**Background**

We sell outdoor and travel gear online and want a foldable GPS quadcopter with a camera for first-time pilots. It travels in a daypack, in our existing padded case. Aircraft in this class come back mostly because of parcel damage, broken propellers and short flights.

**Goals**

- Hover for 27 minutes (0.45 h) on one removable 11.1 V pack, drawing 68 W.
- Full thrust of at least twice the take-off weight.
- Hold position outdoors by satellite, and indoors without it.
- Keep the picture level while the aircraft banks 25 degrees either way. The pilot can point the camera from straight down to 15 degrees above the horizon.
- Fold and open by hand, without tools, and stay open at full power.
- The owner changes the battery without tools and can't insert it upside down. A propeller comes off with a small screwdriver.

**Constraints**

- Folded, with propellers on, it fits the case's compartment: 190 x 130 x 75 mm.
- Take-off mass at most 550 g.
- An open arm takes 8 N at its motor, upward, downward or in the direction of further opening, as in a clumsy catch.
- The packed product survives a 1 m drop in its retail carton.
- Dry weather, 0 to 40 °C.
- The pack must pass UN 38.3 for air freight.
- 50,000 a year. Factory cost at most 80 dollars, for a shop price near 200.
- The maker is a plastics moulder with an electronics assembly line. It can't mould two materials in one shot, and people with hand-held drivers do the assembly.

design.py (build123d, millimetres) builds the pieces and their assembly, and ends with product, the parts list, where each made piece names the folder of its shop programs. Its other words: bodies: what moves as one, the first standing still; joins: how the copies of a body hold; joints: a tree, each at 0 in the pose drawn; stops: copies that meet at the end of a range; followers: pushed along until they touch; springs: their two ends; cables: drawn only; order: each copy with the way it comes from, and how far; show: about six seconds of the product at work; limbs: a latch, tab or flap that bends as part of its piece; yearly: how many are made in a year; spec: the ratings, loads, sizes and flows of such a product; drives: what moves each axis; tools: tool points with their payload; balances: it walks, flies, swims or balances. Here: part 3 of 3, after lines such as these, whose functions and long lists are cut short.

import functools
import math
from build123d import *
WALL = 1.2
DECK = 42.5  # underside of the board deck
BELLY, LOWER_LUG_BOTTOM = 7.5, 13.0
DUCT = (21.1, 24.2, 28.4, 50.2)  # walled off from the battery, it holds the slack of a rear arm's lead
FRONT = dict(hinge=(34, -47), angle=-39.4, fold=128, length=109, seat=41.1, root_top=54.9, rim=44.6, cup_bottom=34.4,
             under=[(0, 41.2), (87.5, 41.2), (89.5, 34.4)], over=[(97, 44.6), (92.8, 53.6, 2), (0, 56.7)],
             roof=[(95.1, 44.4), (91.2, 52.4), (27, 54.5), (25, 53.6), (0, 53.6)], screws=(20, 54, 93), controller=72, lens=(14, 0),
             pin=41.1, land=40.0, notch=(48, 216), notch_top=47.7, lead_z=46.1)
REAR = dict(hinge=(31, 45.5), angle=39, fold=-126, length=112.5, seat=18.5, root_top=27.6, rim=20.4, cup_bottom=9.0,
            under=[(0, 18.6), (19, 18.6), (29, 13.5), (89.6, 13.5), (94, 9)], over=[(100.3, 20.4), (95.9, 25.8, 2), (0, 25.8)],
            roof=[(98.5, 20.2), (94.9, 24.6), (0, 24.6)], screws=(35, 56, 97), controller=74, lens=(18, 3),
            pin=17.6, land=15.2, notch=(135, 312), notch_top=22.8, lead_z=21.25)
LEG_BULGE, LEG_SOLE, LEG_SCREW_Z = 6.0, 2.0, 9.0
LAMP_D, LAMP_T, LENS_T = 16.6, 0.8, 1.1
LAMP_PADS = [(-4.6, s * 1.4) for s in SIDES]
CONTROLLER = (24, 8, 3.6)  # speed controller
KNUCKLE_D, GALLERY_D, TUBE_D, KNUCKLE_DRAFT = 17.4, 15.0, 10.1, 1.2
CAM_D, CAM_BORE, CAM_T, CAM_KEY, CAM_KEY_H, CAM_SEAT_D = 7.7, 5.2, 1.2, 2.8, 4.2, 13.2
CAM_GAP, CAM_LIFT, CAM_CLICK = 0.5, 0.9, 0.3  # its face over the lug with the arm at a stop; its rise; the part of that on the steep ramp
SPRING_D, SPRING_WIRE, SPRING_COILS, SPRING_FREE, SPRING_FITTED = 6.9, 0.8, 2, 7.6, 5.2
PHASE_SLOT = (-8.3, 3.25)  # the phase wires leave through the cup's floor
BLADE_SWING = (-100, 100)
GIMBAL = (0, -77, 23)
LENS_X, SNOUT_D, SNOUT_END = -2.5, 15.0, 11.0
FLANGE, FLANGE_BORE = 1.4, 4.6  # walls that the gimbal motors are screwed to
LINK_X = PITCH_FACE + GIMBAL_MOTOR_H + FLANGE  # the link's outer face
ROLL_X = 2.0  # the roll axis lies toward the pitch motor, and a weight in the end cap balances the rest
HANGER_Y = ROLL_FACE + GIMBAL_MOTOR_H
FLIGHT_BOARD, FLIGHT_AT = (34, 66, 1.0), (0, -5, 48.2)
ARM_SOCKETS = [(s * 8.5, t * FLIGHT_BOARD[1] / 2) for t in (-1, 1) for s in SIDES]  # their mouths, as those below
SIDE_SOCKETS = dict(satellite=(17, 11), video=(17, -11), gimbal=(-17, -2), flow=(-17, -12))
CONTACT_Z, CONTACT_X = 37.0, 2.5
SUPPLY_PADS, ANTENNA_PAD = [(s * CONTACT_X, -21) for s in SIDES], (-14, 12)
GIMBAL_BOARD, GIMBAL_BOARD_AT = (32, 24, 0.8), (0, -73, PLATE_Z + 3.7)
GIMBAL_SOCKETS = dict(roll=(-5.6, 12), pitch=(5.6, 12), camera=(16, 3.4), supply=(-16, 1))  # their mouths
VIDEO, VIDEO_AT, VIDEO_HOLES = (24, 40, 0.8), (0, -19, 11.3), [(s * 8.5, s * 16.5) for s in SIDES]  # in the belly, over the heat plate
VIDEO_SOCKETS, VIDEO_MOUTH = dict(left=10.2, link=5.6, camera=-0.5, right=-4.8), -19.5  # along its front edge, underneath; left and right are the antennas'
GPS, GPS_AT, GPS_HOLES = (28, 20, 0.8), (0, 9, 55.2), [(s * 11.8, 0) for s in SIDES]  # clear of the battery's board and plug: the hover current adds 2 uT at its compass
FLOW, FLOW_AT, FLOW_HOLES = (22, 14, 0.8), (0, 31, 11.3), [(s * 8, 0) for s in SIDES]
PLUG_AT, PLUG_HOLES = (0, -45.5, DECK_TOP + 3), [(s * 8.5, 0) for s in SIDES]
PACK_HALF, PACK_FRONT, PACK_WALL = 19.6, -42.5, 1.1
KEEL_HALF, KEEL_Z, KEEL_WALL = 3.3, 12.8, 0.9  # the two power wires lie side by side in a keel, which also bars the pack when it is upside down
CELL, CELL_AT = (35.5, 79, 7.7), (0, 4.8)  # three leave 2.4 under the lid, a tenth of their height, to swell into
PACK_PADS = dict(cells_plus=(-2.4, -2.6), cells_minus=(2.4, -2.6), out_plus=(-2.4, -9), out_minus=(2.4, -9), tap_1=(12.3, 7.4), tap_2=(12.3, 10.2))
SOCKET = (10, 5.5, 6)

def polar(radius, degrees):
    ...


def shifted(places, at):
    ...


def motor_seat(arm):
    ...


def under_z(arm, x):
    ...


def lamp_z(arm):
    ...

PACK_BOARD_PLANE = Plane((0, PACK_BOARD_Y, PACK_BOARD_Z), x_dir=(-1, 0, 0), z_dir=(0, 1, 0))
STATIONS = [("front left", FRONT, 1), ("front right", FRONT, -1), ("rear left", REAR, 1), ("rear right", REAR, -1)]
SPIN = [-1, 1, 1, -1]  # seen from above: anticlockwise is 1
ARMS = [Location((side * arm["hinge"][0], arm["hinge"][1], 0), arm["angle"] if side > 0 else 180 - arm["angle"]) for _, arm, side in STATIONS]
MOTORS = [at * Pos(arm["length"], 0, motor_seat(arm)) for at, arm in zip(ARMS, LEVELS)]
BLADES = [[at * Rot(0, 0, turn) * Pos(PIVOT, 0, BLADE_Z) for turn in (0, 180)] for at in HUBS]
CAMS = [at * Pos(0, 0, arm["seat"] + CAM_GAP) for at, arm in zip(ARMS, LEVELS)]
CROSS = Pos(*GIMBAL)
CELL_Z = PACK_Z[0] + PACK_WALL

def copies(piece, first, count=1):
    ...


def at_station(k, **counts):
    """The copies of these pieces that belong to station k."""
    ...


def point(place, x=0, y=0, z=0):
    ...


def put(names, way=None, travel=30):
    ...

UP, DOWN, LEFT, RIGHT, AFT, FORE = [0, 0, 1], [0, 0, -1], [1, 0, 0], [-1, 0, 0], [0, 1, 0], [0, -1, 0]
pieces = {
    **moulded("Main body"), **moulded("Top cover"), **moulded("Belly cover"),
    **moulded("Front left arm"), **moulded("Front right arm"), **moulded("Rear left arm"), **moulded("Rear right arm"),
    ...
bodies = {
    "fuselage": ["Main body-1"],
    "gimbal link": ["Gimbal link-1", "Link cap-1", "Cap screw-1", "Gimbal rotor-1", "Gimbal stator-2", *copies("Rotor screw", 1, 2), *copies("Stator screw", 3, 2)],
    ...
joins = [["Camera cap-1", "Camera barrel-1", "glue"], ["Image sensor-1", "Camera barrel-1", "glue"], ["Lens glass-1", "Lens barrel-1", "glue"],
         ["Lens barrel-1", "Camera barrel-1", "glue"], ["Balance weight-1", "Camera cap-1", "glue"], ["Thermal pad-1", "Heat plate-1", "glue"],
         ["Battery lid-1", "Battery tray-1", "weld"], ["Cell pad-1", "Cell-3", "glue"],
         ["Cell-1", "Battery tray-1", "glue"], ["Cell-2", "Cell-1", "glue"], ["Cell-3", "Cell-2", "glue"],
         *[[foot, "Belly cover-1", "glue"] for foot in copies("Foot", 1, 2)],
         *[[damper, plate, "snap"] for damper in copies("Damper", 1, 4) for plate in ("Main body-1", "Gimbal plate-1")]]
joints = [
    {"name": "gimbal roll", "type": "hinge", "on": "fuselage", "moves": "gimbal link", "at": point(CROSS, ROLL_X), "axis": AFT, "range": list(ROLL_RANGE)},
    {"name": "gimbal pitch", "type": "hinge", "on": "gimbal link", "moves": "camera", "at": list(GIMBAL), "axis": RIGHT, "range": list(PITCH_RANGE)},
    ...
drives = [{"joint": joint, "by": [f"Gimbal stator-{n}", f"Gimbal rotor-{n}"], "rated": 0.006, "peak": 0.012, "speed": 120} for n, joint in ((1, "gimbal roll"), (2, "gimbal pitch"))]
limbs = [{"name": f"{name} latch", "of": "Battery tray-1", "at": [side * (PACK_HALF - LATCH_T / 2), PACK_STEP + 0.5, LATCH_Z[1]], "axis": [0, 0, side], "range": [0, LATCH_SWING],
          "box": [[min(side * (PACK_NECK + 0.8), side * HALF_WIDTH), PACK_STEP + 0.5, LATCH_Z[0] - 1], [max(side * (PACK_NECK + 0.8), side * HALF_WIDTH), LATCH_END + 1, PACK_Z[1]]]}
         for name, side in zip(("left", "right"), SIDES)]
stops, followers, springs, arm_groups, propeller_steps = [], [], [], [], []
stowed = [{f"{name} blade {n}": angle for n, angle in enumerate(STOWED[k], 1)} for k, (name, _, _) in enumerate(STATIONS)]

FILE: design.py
for k, (name, arm, side) in enumerate(STATIONS):
    end, pair = "Front" if arm is FRONT else "Rear", k % 2 + 1
    shell, cover, lens = f"{name.capitalize()} arm-1", f"{end} undercover-{pair}", f"{end} lens-{pair}"
    leg_screw = copies("Leg screw", pair) if arm is FRONT else []
    hand, nth = "Anticlockwise" if SPIN[k] > 0 else "Clockwise", 1 if arm is FRONT else 2
    lamp, controller, cam, spring, bar = at_station(k, Lamp_board=1, Speed_controller=1, Hinge_cam=1, Hinge_spring=1, Hub_bar=1)
    fixed, turning = at_station(k, Motor_base=1, Motor_stator=1, Motor_bearing=2), [f"{hand} bell-{nth}", *at_station(k, Motor_ring=1, Motor_shaft=1)]
    hub, blades = f"{hand} hub base-{nth}", copies(f"{hand} blade", 2 * nth - 1, 2)
    lug = "Main body-1" if arm is FRONT else "Belly cover-1"
    bodies |= {f"{name} arm": [shell, cover, lens, lamp, controller, spring, *fixed, *leg_screw, *at_station(k, Motor_screw=3, Undercover_screw=3)], f"{name} cam": [cam],
               f"{name} rotor": [*turning, hub, bar, *at_station(k, Hub_screw=2, Pivot_screw=2)], f"{name} blade 1": blades[:1], f"{name} blade 2": blades[1:]}
    joins += [[controller, cover, "glue"], [lamp, lens, "glue"]]
    first = stowed[k] | (stowed[k + 2] | {f"{STATIONS[k + 2][0]} fold": abs(REAR["fold"])} if arm is FRONT else {})  # the rear arm folds before the front leg passes
    joints += [
        {"name": f"{name} fold", "type": "hinge", "on": "fuselage", "moves": f"{name} arm", "at": point(ARMS[k], z=arm["seat"]), "axis": [0, 0, math.copysign(1, side * arm["fold"])],
         "range": [0, abs(arm["fold"])], "after": first, "holds_by": [cam, lug]},
        {"name": f"{name} detent", "type": "slide", "on": f"{name} arm", "moves": f"{name} cam", "at": point(CAMS[k]), "axis": UP, "range": [0, CAM_LIFT + 0.2]},
        {"name": f"{name} rotor", "type": "hinge", "on": f"{name} arm", "moves": f"{name} rotor", "at": point(MOTORS[k]), "axis": [0, 0, SPIN[k]]},
        *[{"name": f"{name} blade {n}", "type": "hinge", "on": f"{name} rotor", "moves": f"{name} blade {n}", "at": point(at), "axis": UP, "range": list(BLADE_SWING), "holds_by": "load"}
          for n, at in enumerate(BLADES[k], 1)]]
    stops += [{"joint": f"{name} fold", "at": at, "between": [shell, "Main body-1"]} for at in (0, abs(arm["fold"]))]
    followers.append({"joint": f"{name} detent", "between": [cam, lug], "toward": -1})
    springs.append({"copy": spring, "from": [f"{name} cam", point(CAMS[k], z=CAM_T)], "to": [f"{name} arm", point(CAMS[k], z=CAM_T + SPRING_FITTED)]})
    drives.append({"joint": f"{name} rotor", "by": [fixed[0], turning[0]], "rated": 0.03, "peak": 0.045, "speed": 54000})
    arm_groups += [
        {"group": f"{name} undercover", "steps": [put(cover), put([lens, controller], UP), put(lamp, UP)]},
        {"group": f"{name} arm", "steps": [put(shell), put(fixed + turning, UP), put(at_station(k, Motor_screw=3), DOWN),
                                           put(f"@{name} undercover", DOWN, 55), put(at_station(k, Undercover_screw=3), DOWN),
                                           *[put(screw, point(Location((0, 0, 0), ARMS[k].orientation), x=-1), 10) for screw in leg_screw]]},
        {"group": f"{name} propeller", "steps": [put(bar), put(blades, DOWN), put(hub, DOWN), put(at_station(k, Pivot_screw=2), DOWN)]}]
    propeller_steps += [put(f"@{name} propeller", UP), put(at_station(k, Hub_screw=2), UP)]

order = [
    *arm_groups,
    {"group": "end cap", "steps": [put("Camera cap-1"), put("Balance weight-1", LEFT)]},
    {"group": "heat plate", "steps": [put("Heat plate-1"), put("Thermal pad-1", UP)]},
    {"group": "gimbal", "steps": [
        put("Gimbal link-1"), put(["Gimbal stator-1", "Gimbal rotor-1"], AFT), put(copies("Rotor screw", 1, 2), FORE), put("Gimbal hanger-1", AFT), put(copies("Stator screw", 1, 2), AFT),
        put(["Gimbal stator-2", "Gimbal rotor-2"], RIGHT, 40), put(copies("Stator screw", 3, 2), LEFT), put("Link cap-1", LEFT), put("Cap screw-1", LEFT),
        put("Camera barrel-1", RIGHT, 40), put(copies("Rotor screw", 3, 2), RIGHT, 40), put("Image sensor-1", RIGHT),
        put(["Lens barrel-1", "Lens glass-1"], FORE), put("@end cap", RIGHT)]},
    {"group": "top", "steps": [put("Top cover-1"), put("Satellite module-1", DOWN), put(copies("Satellite screw", 1, 2), DOWN)]},
    {"group": "belly", "steps": [put("Belly cover-1"), put(["Flow camera-1", "Video module-1"], UP), put(copies("Flow screw", 1, 2) + copies("Video screw", 1, 2), UP),
                                 put(copies("Foot", 1, 2), DOWN)]},
    {"group": "battery", "steps": [put("Battery tray-1"), put("Power button-1", FORE, 20), put(["Battery board-1", "Battery socket-1"], UP),
                                   *[put(cell, UP) for cell in copies("Cell", 1, 3)], put("Cell pad-1", UP), put("Battery lid-1", UP)]},
    put("Main body-1"),
    # Body on its back: the rear arms' leads go up their ducts, and those of the belly's modules through the slot behind the gimbal.
    put(copies("Hinge pin", 3, 2), DOWN), put("@rear left arm", DOWN, 40), put("@rear right arm", DOWN, 40), put(copies("Hinge spring", 3, 2), DOWN), put(copies("Hinge cam", 3, 2), DOWN),
    put("@belly", DOWN), put(copies("Belly screw", 1, 4) + copies("Hinge screw", 3, 2), DOWN),
    put(copies("Damper", 1, 4), UP), put("Gimbal plate-1", UP), put("@gimbal", DOWN, 50), put(copies("Hanger screw", 1, 2), UP),
    put(["Gimbal board-1", "Battery plug-1", "Flight board-1"], UP), put([*copies("Gimbal board screw", 1, 2), *copies("Plug screw", 1, 2), *copies("Flight board screw", 1, 4)], UP),
    put(copies("Hinge pin", 1, 2), UP), put(copies("Hinge cam", 1, 2), UP), put(copies("Hinge spring", 1, 2), UP), put("@front left arm", UP, 65), put("@front right arm", UP, 65),
    # Every socket of flight board and gimbal board is plugged in the open bay. The top cover's rear screws are driven through the belly's two holes.
    put("@top", UP), put(copies("Cover screw", 1, 4) + copies("Hinge screw", 1, 2), DOWN, 50),
    # The camera's and the antennas' leads are plugged to the video module through the belly's window, which the heat plate then closes.
    put("@heat plate", DOWN), put(copies("Heat plate screw", 1, 4), DOWN),
    *propeller_steps, put("@battery", AFT, 115),
]


def spun(turns):
    return {f"{name} rotor": 360 * turns for name, _, _ in STATIONS}


def folded(arm):
    return {f"{name} fold": abs(arm["fold"]) for name, level, _ in STATIONS if level is arm}


def cable(d, finish, *stretches, bend=0):
    """A cable along stretches (body, corner, corner, ...), bent at each corner to a little over three diameters, or to bend."""
    way = [(body, Vector(corner)) for body, *corners in stretches for corner in corners]
    through = [(*way[0], way[1][1] - way[0][1])]
    for (_, before), (body, corner), (_, after) in zip(way, way[1:], way[2:]):
        come, go = (corner - before).normalized(), (after - corner).normalized()
        reach = max(3.15 * d, bend) * math.tan(math.acos(min(come.dot(go), 1)) / 2)
        through += [(body, corner - come * reach, come), (body, corner + go * reach, go)]
    through.append((*way[-1], way[-1][1] - way[-2][1]))
    return {"d": d, "finish": finish, "through": [[body, [round(v, 2) for v in at], [round(v, 3) for v in heading.normalized()]] for body, at, heading in through]}


def beside(corners, offset):
    """The corners of a wire that starts at that offset from a path, and keeps beside it without twisting."""
    corners, offset = [Vector(corner) for corner in corners], Vector(offset)
    ways = [(b - a).normalized() for a, b in zip(corners, corners[1:])]
    found = []
    for corner, come, go in zip(corners, ways[:1] + ways, ways + ways[-1:]):
        offset -= come * (offset.dot(come + go) / come.dot(come + go))
        found.append(corner + offset)
    return found


def lead(d, offset, *corners):
    """Plus, minus and the signal wires of a module, side by side within the fuselage."""
    return [cable(d, finish, ("fuselage", *beside(corners, Vector(offset) * n))) for n, finish in ((-1, RED), (0, DARK), (1, WHITE))]


def to_video(name, *corners):
    """Those corners, then along the belly's floor into a socket of the video module."""
    x, z = VIDEO_SOCKETS[name], VIDEO_AT[2] - 1.2
    return *corners, (x, -46.4, z), (x, VIDEO_AT[1] + VIDEO_MOUTH, z)


def arm_cables(k):
    """Four wires from the flight board round the hinge to the speed controller, the motor's and the lamp's wires, and a front leg's antenna."""
    name, arm, side = STATIONS[k]
    length, seat, level, body = arm["length"], motor_seat(arm), arm["lead_z"], f"{name} arm"

    def along(*corners):
        return [point(ARMS[k], x, side * y, z) for x, y, z in corners]

    def inboard(*corners):
        return [(side * x, y, z) for x, y, z in corners]

    def round_tube(z):
        return along(*[(*polar(LEAD_R, turn), z) for turn in range(45, 136, 30)])

    floor = under_z(arm, arm["controller"]) + WALL
    near, far = arm["controller"] - CONTROLLER[0] / 2, arm["controller"] + CONTROLLER[0] / 2
    socket_x, socket_y, socket_z = abs(ARM_SOCKETS[k][0]), ARM_SOCKETS[k][1] + FLIGHT_AT[1], FLIGHT_AT[2] + FLIGHT_BOARD[2] + 1
    if arm is FRONT:  # folding gives out 14 of wire, into the bay
        in_arm = along((near, 3.2, floor + 3), (48, 3.2, floor + 3), (40, 3.2, level), (16.5, 3.2, level), (10.5, -0.4, level)) + round_tube(level)
        in_body = along((*polar(LEAD_R, 165), level)) + inboard((22, -45.8, level), (16, -47, socket_z + 0.6), (socket_x, -47, socket_z + 0.6))
    else:  # folding takes up 14 of wire, out of a loop in the duct that holds 18
        in_arm = along((near, 3.2, floor + 3), (31, 3.2, floor + 3), (20.5, 0.9, level), (10.5, -0.4, level)) + round_tube(level)
        x, loop = (DUCT[0] + DUCT[1]) / 2 - 0.1, level + 10.6
        in_body = inboard((x, 39.5, level), (x, 30.3, level), (x, 30.3, loop), (x, 46.5, loop), (x, 46.5, socket_z), (socket_x, 46.5, socket_z))
    out, found = math.copysign(1, socket_y), []
    for d, finish, offset, contact in ((1.4, RED, (0, 0.7), 3), (1.4, DARK, (0, -0.7), 1), (0.6, WHITE, (0.72, 0), -1), (0.6, GREY, (-0.72, 0), -3)):
        start, aside = along((0, 0, 0), (0, *offset))
        way = beside(in_arm + in_body + inboard((socket_x, socket_y, socket_z)), Vector(aside) - Vector(start))
        plug = (side * socket_x + out * contact, socket_y, socket_z)
        found.append(cable(d, finish, (body, *way[:len(in_arm)]), ("fuselage", *way[len(in_arm):-1], plug), bend=4.4))
    low, step, riser = seat - WALL - 1.1, arm["screws"][-1], arm["under"][-2][0] + 3.1
    for n in (-1, 0, 1):
        x, y = length + PHASE_SLOT[0], PHASE_SLOT[1] + 0.85 * n
        found.append(cable(0.8, "copper", (body, *along((x, y, seat + 4), (x, y, low), (step, y, low), (riser, y, floor + 2.2), (far, y, floor + 2.2)))))
    lamp = lamp_z(arm) + LAMP_T + 0.4
    for (x, y), aside, finish in zip(LAMP_PADS, (-2.9, -2.25), (RED, DARK)[::side]):  # a right arm is mirrored and its lamp board is not: red goes to plus
        found.append(cable(0.6, finish, (body, *along((length + x, -y, lamp), (length - 10, aside, lamp), (step, aside, lamp), (riser, aside, floor + 2.2), (far, aside, floor + 2.2)))))
    if arm is FRONT:
        high = level - 1.85
        cup = [(length + x, y, low) for x, y in ((10.7, 0), (8, -3.8), polar(10.6, -62), polar(11, -100), polar(11, -135))]
        in_beam = [(length - 11.5, -3.7, low), (step, -3.7, low), (riser - 1, -3.7, level + 1), (48, -3.7, level + 1), (40, -3.7, high), (26, 3.6, high), (16.5, 3.6, high), (10.5, -0.4, high)]
        down = inboard((22, -47, high), (19.5, -49.8, high + 0.4), (12.2, -50.4, high + 2), (12.2, -50.4, 20), (11.5, -46.4, 15))
        found.append(cable(0.8, GREY, (body, *along((length + 11, 0, LEG_SCREW_Z + 2), *cup, *in_beam), *round_tube(high)),
                           ("fuselage", *along((*polar(LEAD_R, 165), high)), *to_video("left" if side > 0 else "right", *down))))
    return found


def at_gimbal(*corners):
    return [point(CROSS, *corner) for corner in corners]


def round_link(z, bore):
    """At height z under the link's cap and in its channel, then through the roll motor's hollow shaft at bore (x, z)."""
    x = ROLL_X + bore[0]
    return ("gimbal link", *at_gimbal((LINK_X + 1.1, 11, z), (12, 11, z), (9, 10.5, z), (x, 10.5, bore[1]))), ("fuselage", *at_gimbal((x, BEHIND_HANGER, bore[1])))


def from_camera(y, z):
    """From the image sensor through the pitch motor's hollow shaft."""
    return ("camera", *at_gimbal((LENS_X + 4.5, y, z))), ("gimbal link", *at_gimbal((LINK_X + 1.1, y, z)))


def from_pitch_motor(z):
    return "gimbal link", *at_gimbal((LINK_X - FLANGE - 1.2, 4.4, z), (LINK_X + 1.1, 4.4, z))


def to_gimbal_socket(name, x):
    """Up behind the hanger, and forward into a socket at the gimbal board's rear edge."""
    mouth = gimbal_socket(name, x)
    return "fuselage", (ROLL_X + x, GIMBAL[1] + BEHIND_HANGER, DECK), (mouth[0], GIMBAL[1] + BEHIND_HANGER, mouth[2]), mouth


def flight_socket(name, out=0):
    x, y = SIDE_SOCKETS[name]
    return x + math.copysign(out, x), y + FLIGHT_AT[1], FLIGHT_AT[2] + 2.6


def gimbal_socket(name, x=0, y=0):
    return GIMBAL_SOCKETS[name][0] + x, GIMBAL_SOCKETS[name][1] + GIMBAL_BOARD_AT[1] + y, GIMBAL_BOARD_AT[2] + GIMBAL_BOARD[2] + 1


def pack_pad(name, ahead=0):
    return point(PACK_BOARD_PLANE.location, *PACK_PADS[name], -ahead)


def from_cell(d, finish, x, cell, name):
    """From a tab of that cell to a pad of the battery board."""
    return cable(d, finish, ("battery", (x, CELL_END, CELL_Z + (cell - 0.5) * CELL[2]), pack_pad(name, 6.5), pack_pad(name)))


def through_keel(finish, side, name):
    """From a pad of the battery board, along the keel, and up to the socket's solder cup."""
    x, z, front = side * 1.05, KEEL_Z + KEEL_WALL + 1, PACK_FRONT + PACK_WALL + 1.35
    return cable(2, finish, ("battery", pack_pad(name), pack_pad(name, 2.6), (x, CELL_END + 2, z), (x, front, z), (x, front, 27),
                             (side * CONTACT_X, front + 0.6, CONTACT_Z - SOCKET[2] / 2)))


RED, DARK, WHITE, GREY = (f"{colour} rubber" for colour in ("red", "black", "white", "grey"))
LEAD_R = (GALLERY_D + TUBE_D) / 4 + 0.15
BEHIND_HANGER = HANGER_Y + FLANGE + 2.4
CELL_END = CELL_AT[1] + CELL[1] / 2
BAY_Z, BELLY_LANE = FLIGHT_AT[2] + 2.6, (-11.5, BELLY + WALL + 1.1)
# Supply rails
#   battery, 11.1 V, 6 A in hover and 23 A at full thrust (the cells give 28): cells > battery board (30 A fuse; shunt and two transistors, which cut off at 28 A,
#     and within 0.2 ms of a short) > two 16 AWG wires side by side in the keel > 30 A socket and plug > two 16 AWG wires > 2 oz planes of the flight board
#   5 V, 1 A of the flight board's 2 A step-down: video module, gimbal board, satellite module, flow camera
#   3.3 V, 0.15 A on the flight board and 0.2 A on the gimbal board, each from its own regulator: controllers, sensors, receiver
# Loads and signals
#   rotor motors, each 5.7 A from the battery and 6.6 A in its phases at full thrust: a 10 A sensorless speed controller in each arm, soldered to three phase wires;
#     plus and minus (20 AWG), throttle and lamp return come through the hinge from J2 to J5, one wire to each 6.5 A contact of a latched Pico-Lock plug
#   lamps, 11 mA each: two wires from the speed controller's pads; the flight board switches their return, front and rear apart, to signal
#   roll and pitch motors, 0.25 A each, and their Hall sensors: the gimbal board's two bridges;
#     a three-core phase lead and a sensor lead each, ending in the motor's own keyed SUR plug; the pitch motor's pass through the roll motor's hollow shaft
#   image sensor: a micro-coaxial bundle through both hollow shafts to the video module; its inertial sensor's lead has a SUR plug of its own at the gimbal board
#   satellite module J6, video module J7, gimbal board J8, flow camera J9: a keyed lead each; a WiFi antenna in each front leg, and the receiver's wire antenna
#   There are no brakes and no stop button: the handset disarms the motors, and the battery's button cuts every drive.
cables = [
    *[found for k in range(4) for found in arm_cables(k)],
    *[cable(2, finish, ("fuselage", (x, PLUG_AT[1], PLUG_AT[2] + 0.8), (x, PLUG_AT[1], 55.8), (x, y + FLIGHT_AT[1], 55.8), (x, y + FLIGHT_AT[1], FLIGHT_AT[2] + FLIGHT_BOARD[2])))
      for (x, y), finish in zip(SUPPLY_PADS, (RED, DARK))],
    *lead(0.8, (0.8, 0, 0), (0, GPS_AT[1] - 9.5, GPS_AT[2] - 1.5), (0, -5, GPS_AT[2] - 1.5), (21.4, -5, GPS_AT[2] - 1.5), flight_socket("satellite", 4.4), flight_socket("satellite")),
    *lead(0.6, (0, 0.6, 0), flight_socket("video"), flight_socket("video", 4.4), (21.4, -30, 54), (14, -40, 54), (10, -51, 54), (10, -51, 45), *to_video("link", (8.4, -49.8, 40), (8.4, -46.4, 20))),
    *lead(0.8, (0, 0.8, 0), flight_socket("gimbal"), flight_socket("gimbal", 4.6), (-21.6, -15, 55.6), (-21, -48, 55.6), (-22, -57, 55.6), gimbal_socket("supply", x=-5.2), gimbal_socket("supply")),
    *lead(0.6, (0, 0, 0.6), flight_socket("flow"), flight_socket("flow", 4.4), (-21.4, -30, 53), (-14, -40, 53.6), (-10, -51, 53.6), (-10, -51, 45), (-10, -49.8, 20), (BELLY_LANE[0], -45.5, 16),
          (BELLY_LANE[0], -45.5, BELLY_LANE[1]), (BELLY_LANE[0], 12, BELLY_LANE[1]), (-4, 19, FLOW_AT[2] - 0.6), (-4, FLOW_AT[1] - FLOW[1] / 2, FLOW_AT[2] - 0.6)),
    cable(0.6, GREY, ("fuselage", *[(*shifted([ANTENNA_PAD], FLIGHT_AT)[0], z) for z in (FLIGHT_AT[2] + FLIGHT_BOARD[2], BAY_Z + 1)], (-20, 12, BAY_Z + 1), (-20, 30, BAY_Z + 3))),
    cable(1.0, DARK, *from_camera(0.2, 0.3), *round_link(0.3, (-0.2, -0.9))[:1], ("fuselage", *to_video("camera", *at_gimbal((ROLL_X - 0.2, BEHIND_HANGER + 3.6, -0.9))))),
    cable(0.5, GREY, *from_camera(-0.6, -0.5), *round_link(-0.5, (1, -0.4)),
          ("fuselage", (ROLL_X + 4, GIMBAL[1] + BEHIND_HANGER, DECK), (7, GIMBAL[1] + BEHIND_HANGER, 56.5), (19.5, -62, 56), gimbal_socket("camera", 3.5), gimbal_socket("camera"))),
    *[cable(d, finish, from_pitch_motor(z), *round_link(z * 0.75 + 1.45, bore), to_gimbal_socket("pitch", x)) for d, finish, z, bore, x in ((0.7, DARK, -0.4, (0.5, 0.6), 1.5), (0.5, WHITE, 0.4, (-0.4, 0.9), -1))],
    *[cable(d, finish, ("fuselage", *at_gimbal((ROLL_X + x, HANGER_Y, 4.4), (ROLL_X + x, BEHIND_HANGER, 4.4))), to_gimbal_socket("roll", x * 3 - 1.5))
      for d, finish, x in ((0.7, DARK, -0.4), (0.5, WHITE, 0.4))],
    from_cell(2, RED, 4, 3, "cells_plus"), from_cell(2, DARK, -4, 1, "cells_minus"), from_cell(0.8, WHITE, 4, 1, "tap_1"), from_cell(0.8, WHITE, -4, 2, "tap_2"),
    *[cable(0.3, "nickel", ("battery", *[(x, CELL_END + out, CELL_Z + (cell + up) * CELL[2]) for out, up in ((0, -0.5), (2, -0.5), (2, 0.5), (0, 0.5))]))
      for x, cell in ((4, 1), (-4, 2))],  # welded tabs
    through_keel(RED, 1, "out_plus"), through_keel(DARK, -1, "out_minus"),
]

product = {
    "name": "Folding GPS camera quadcopter", "yearly": 50000,
    "pieces": pieces, "bodies": bodies, "joins": joins, "joints": joints, "stops": stops, "followers": followers, "springs": springs, "limbs": limbs,
    "drives": drives, "tools": [{"on": "Camera barrel-1", "at": point(CROSS, LENS_X, -SNOUT_END), "payload_kg": 0}], "balances": True,
    "cables": cables, "order": order,
    "show": [
        {"move": spun(2) | {"gimbal pitch": -90}, "seconds": 1.2, "steady": True},
        {"move": spun(4) | {"gimbal pitch": 20, "gimbal roll": 25}, "seconds": 1.2, "steady": True},
        {"move": spun(5) | {"gimbal pitch": 0, "gimbal roll": -25}, "seconds": 0.7, "steady": True},
        {"move": spun(6) | {"gimbal roll": 0}, "seconds": 0.7},
        {"move": {joint: angle for pair in stowed for joint, angle in pair.items()}, "seconds": 0.6},
        {"move": folded(REAR), "seconds": 1},
        {"move": folded(FRONT), "seconds": 1},
    ],
    # Each rotor lifts 1.2 N at 5,800 rpm and 2.9 N at 9,000; its motor then takes 16 W and 63 W (42 W at the shaft), and is cooled by the propeller's wash.
    "spec": {"grams": 484, "volts": 11.1, "watts": 68, "run_hours": 0.45, "size": [None, None, 67],
             "loads": [{"on": base, "newtons": 2.9, "way": UP} for base in copies("Motor base", 1, 4)]},
}
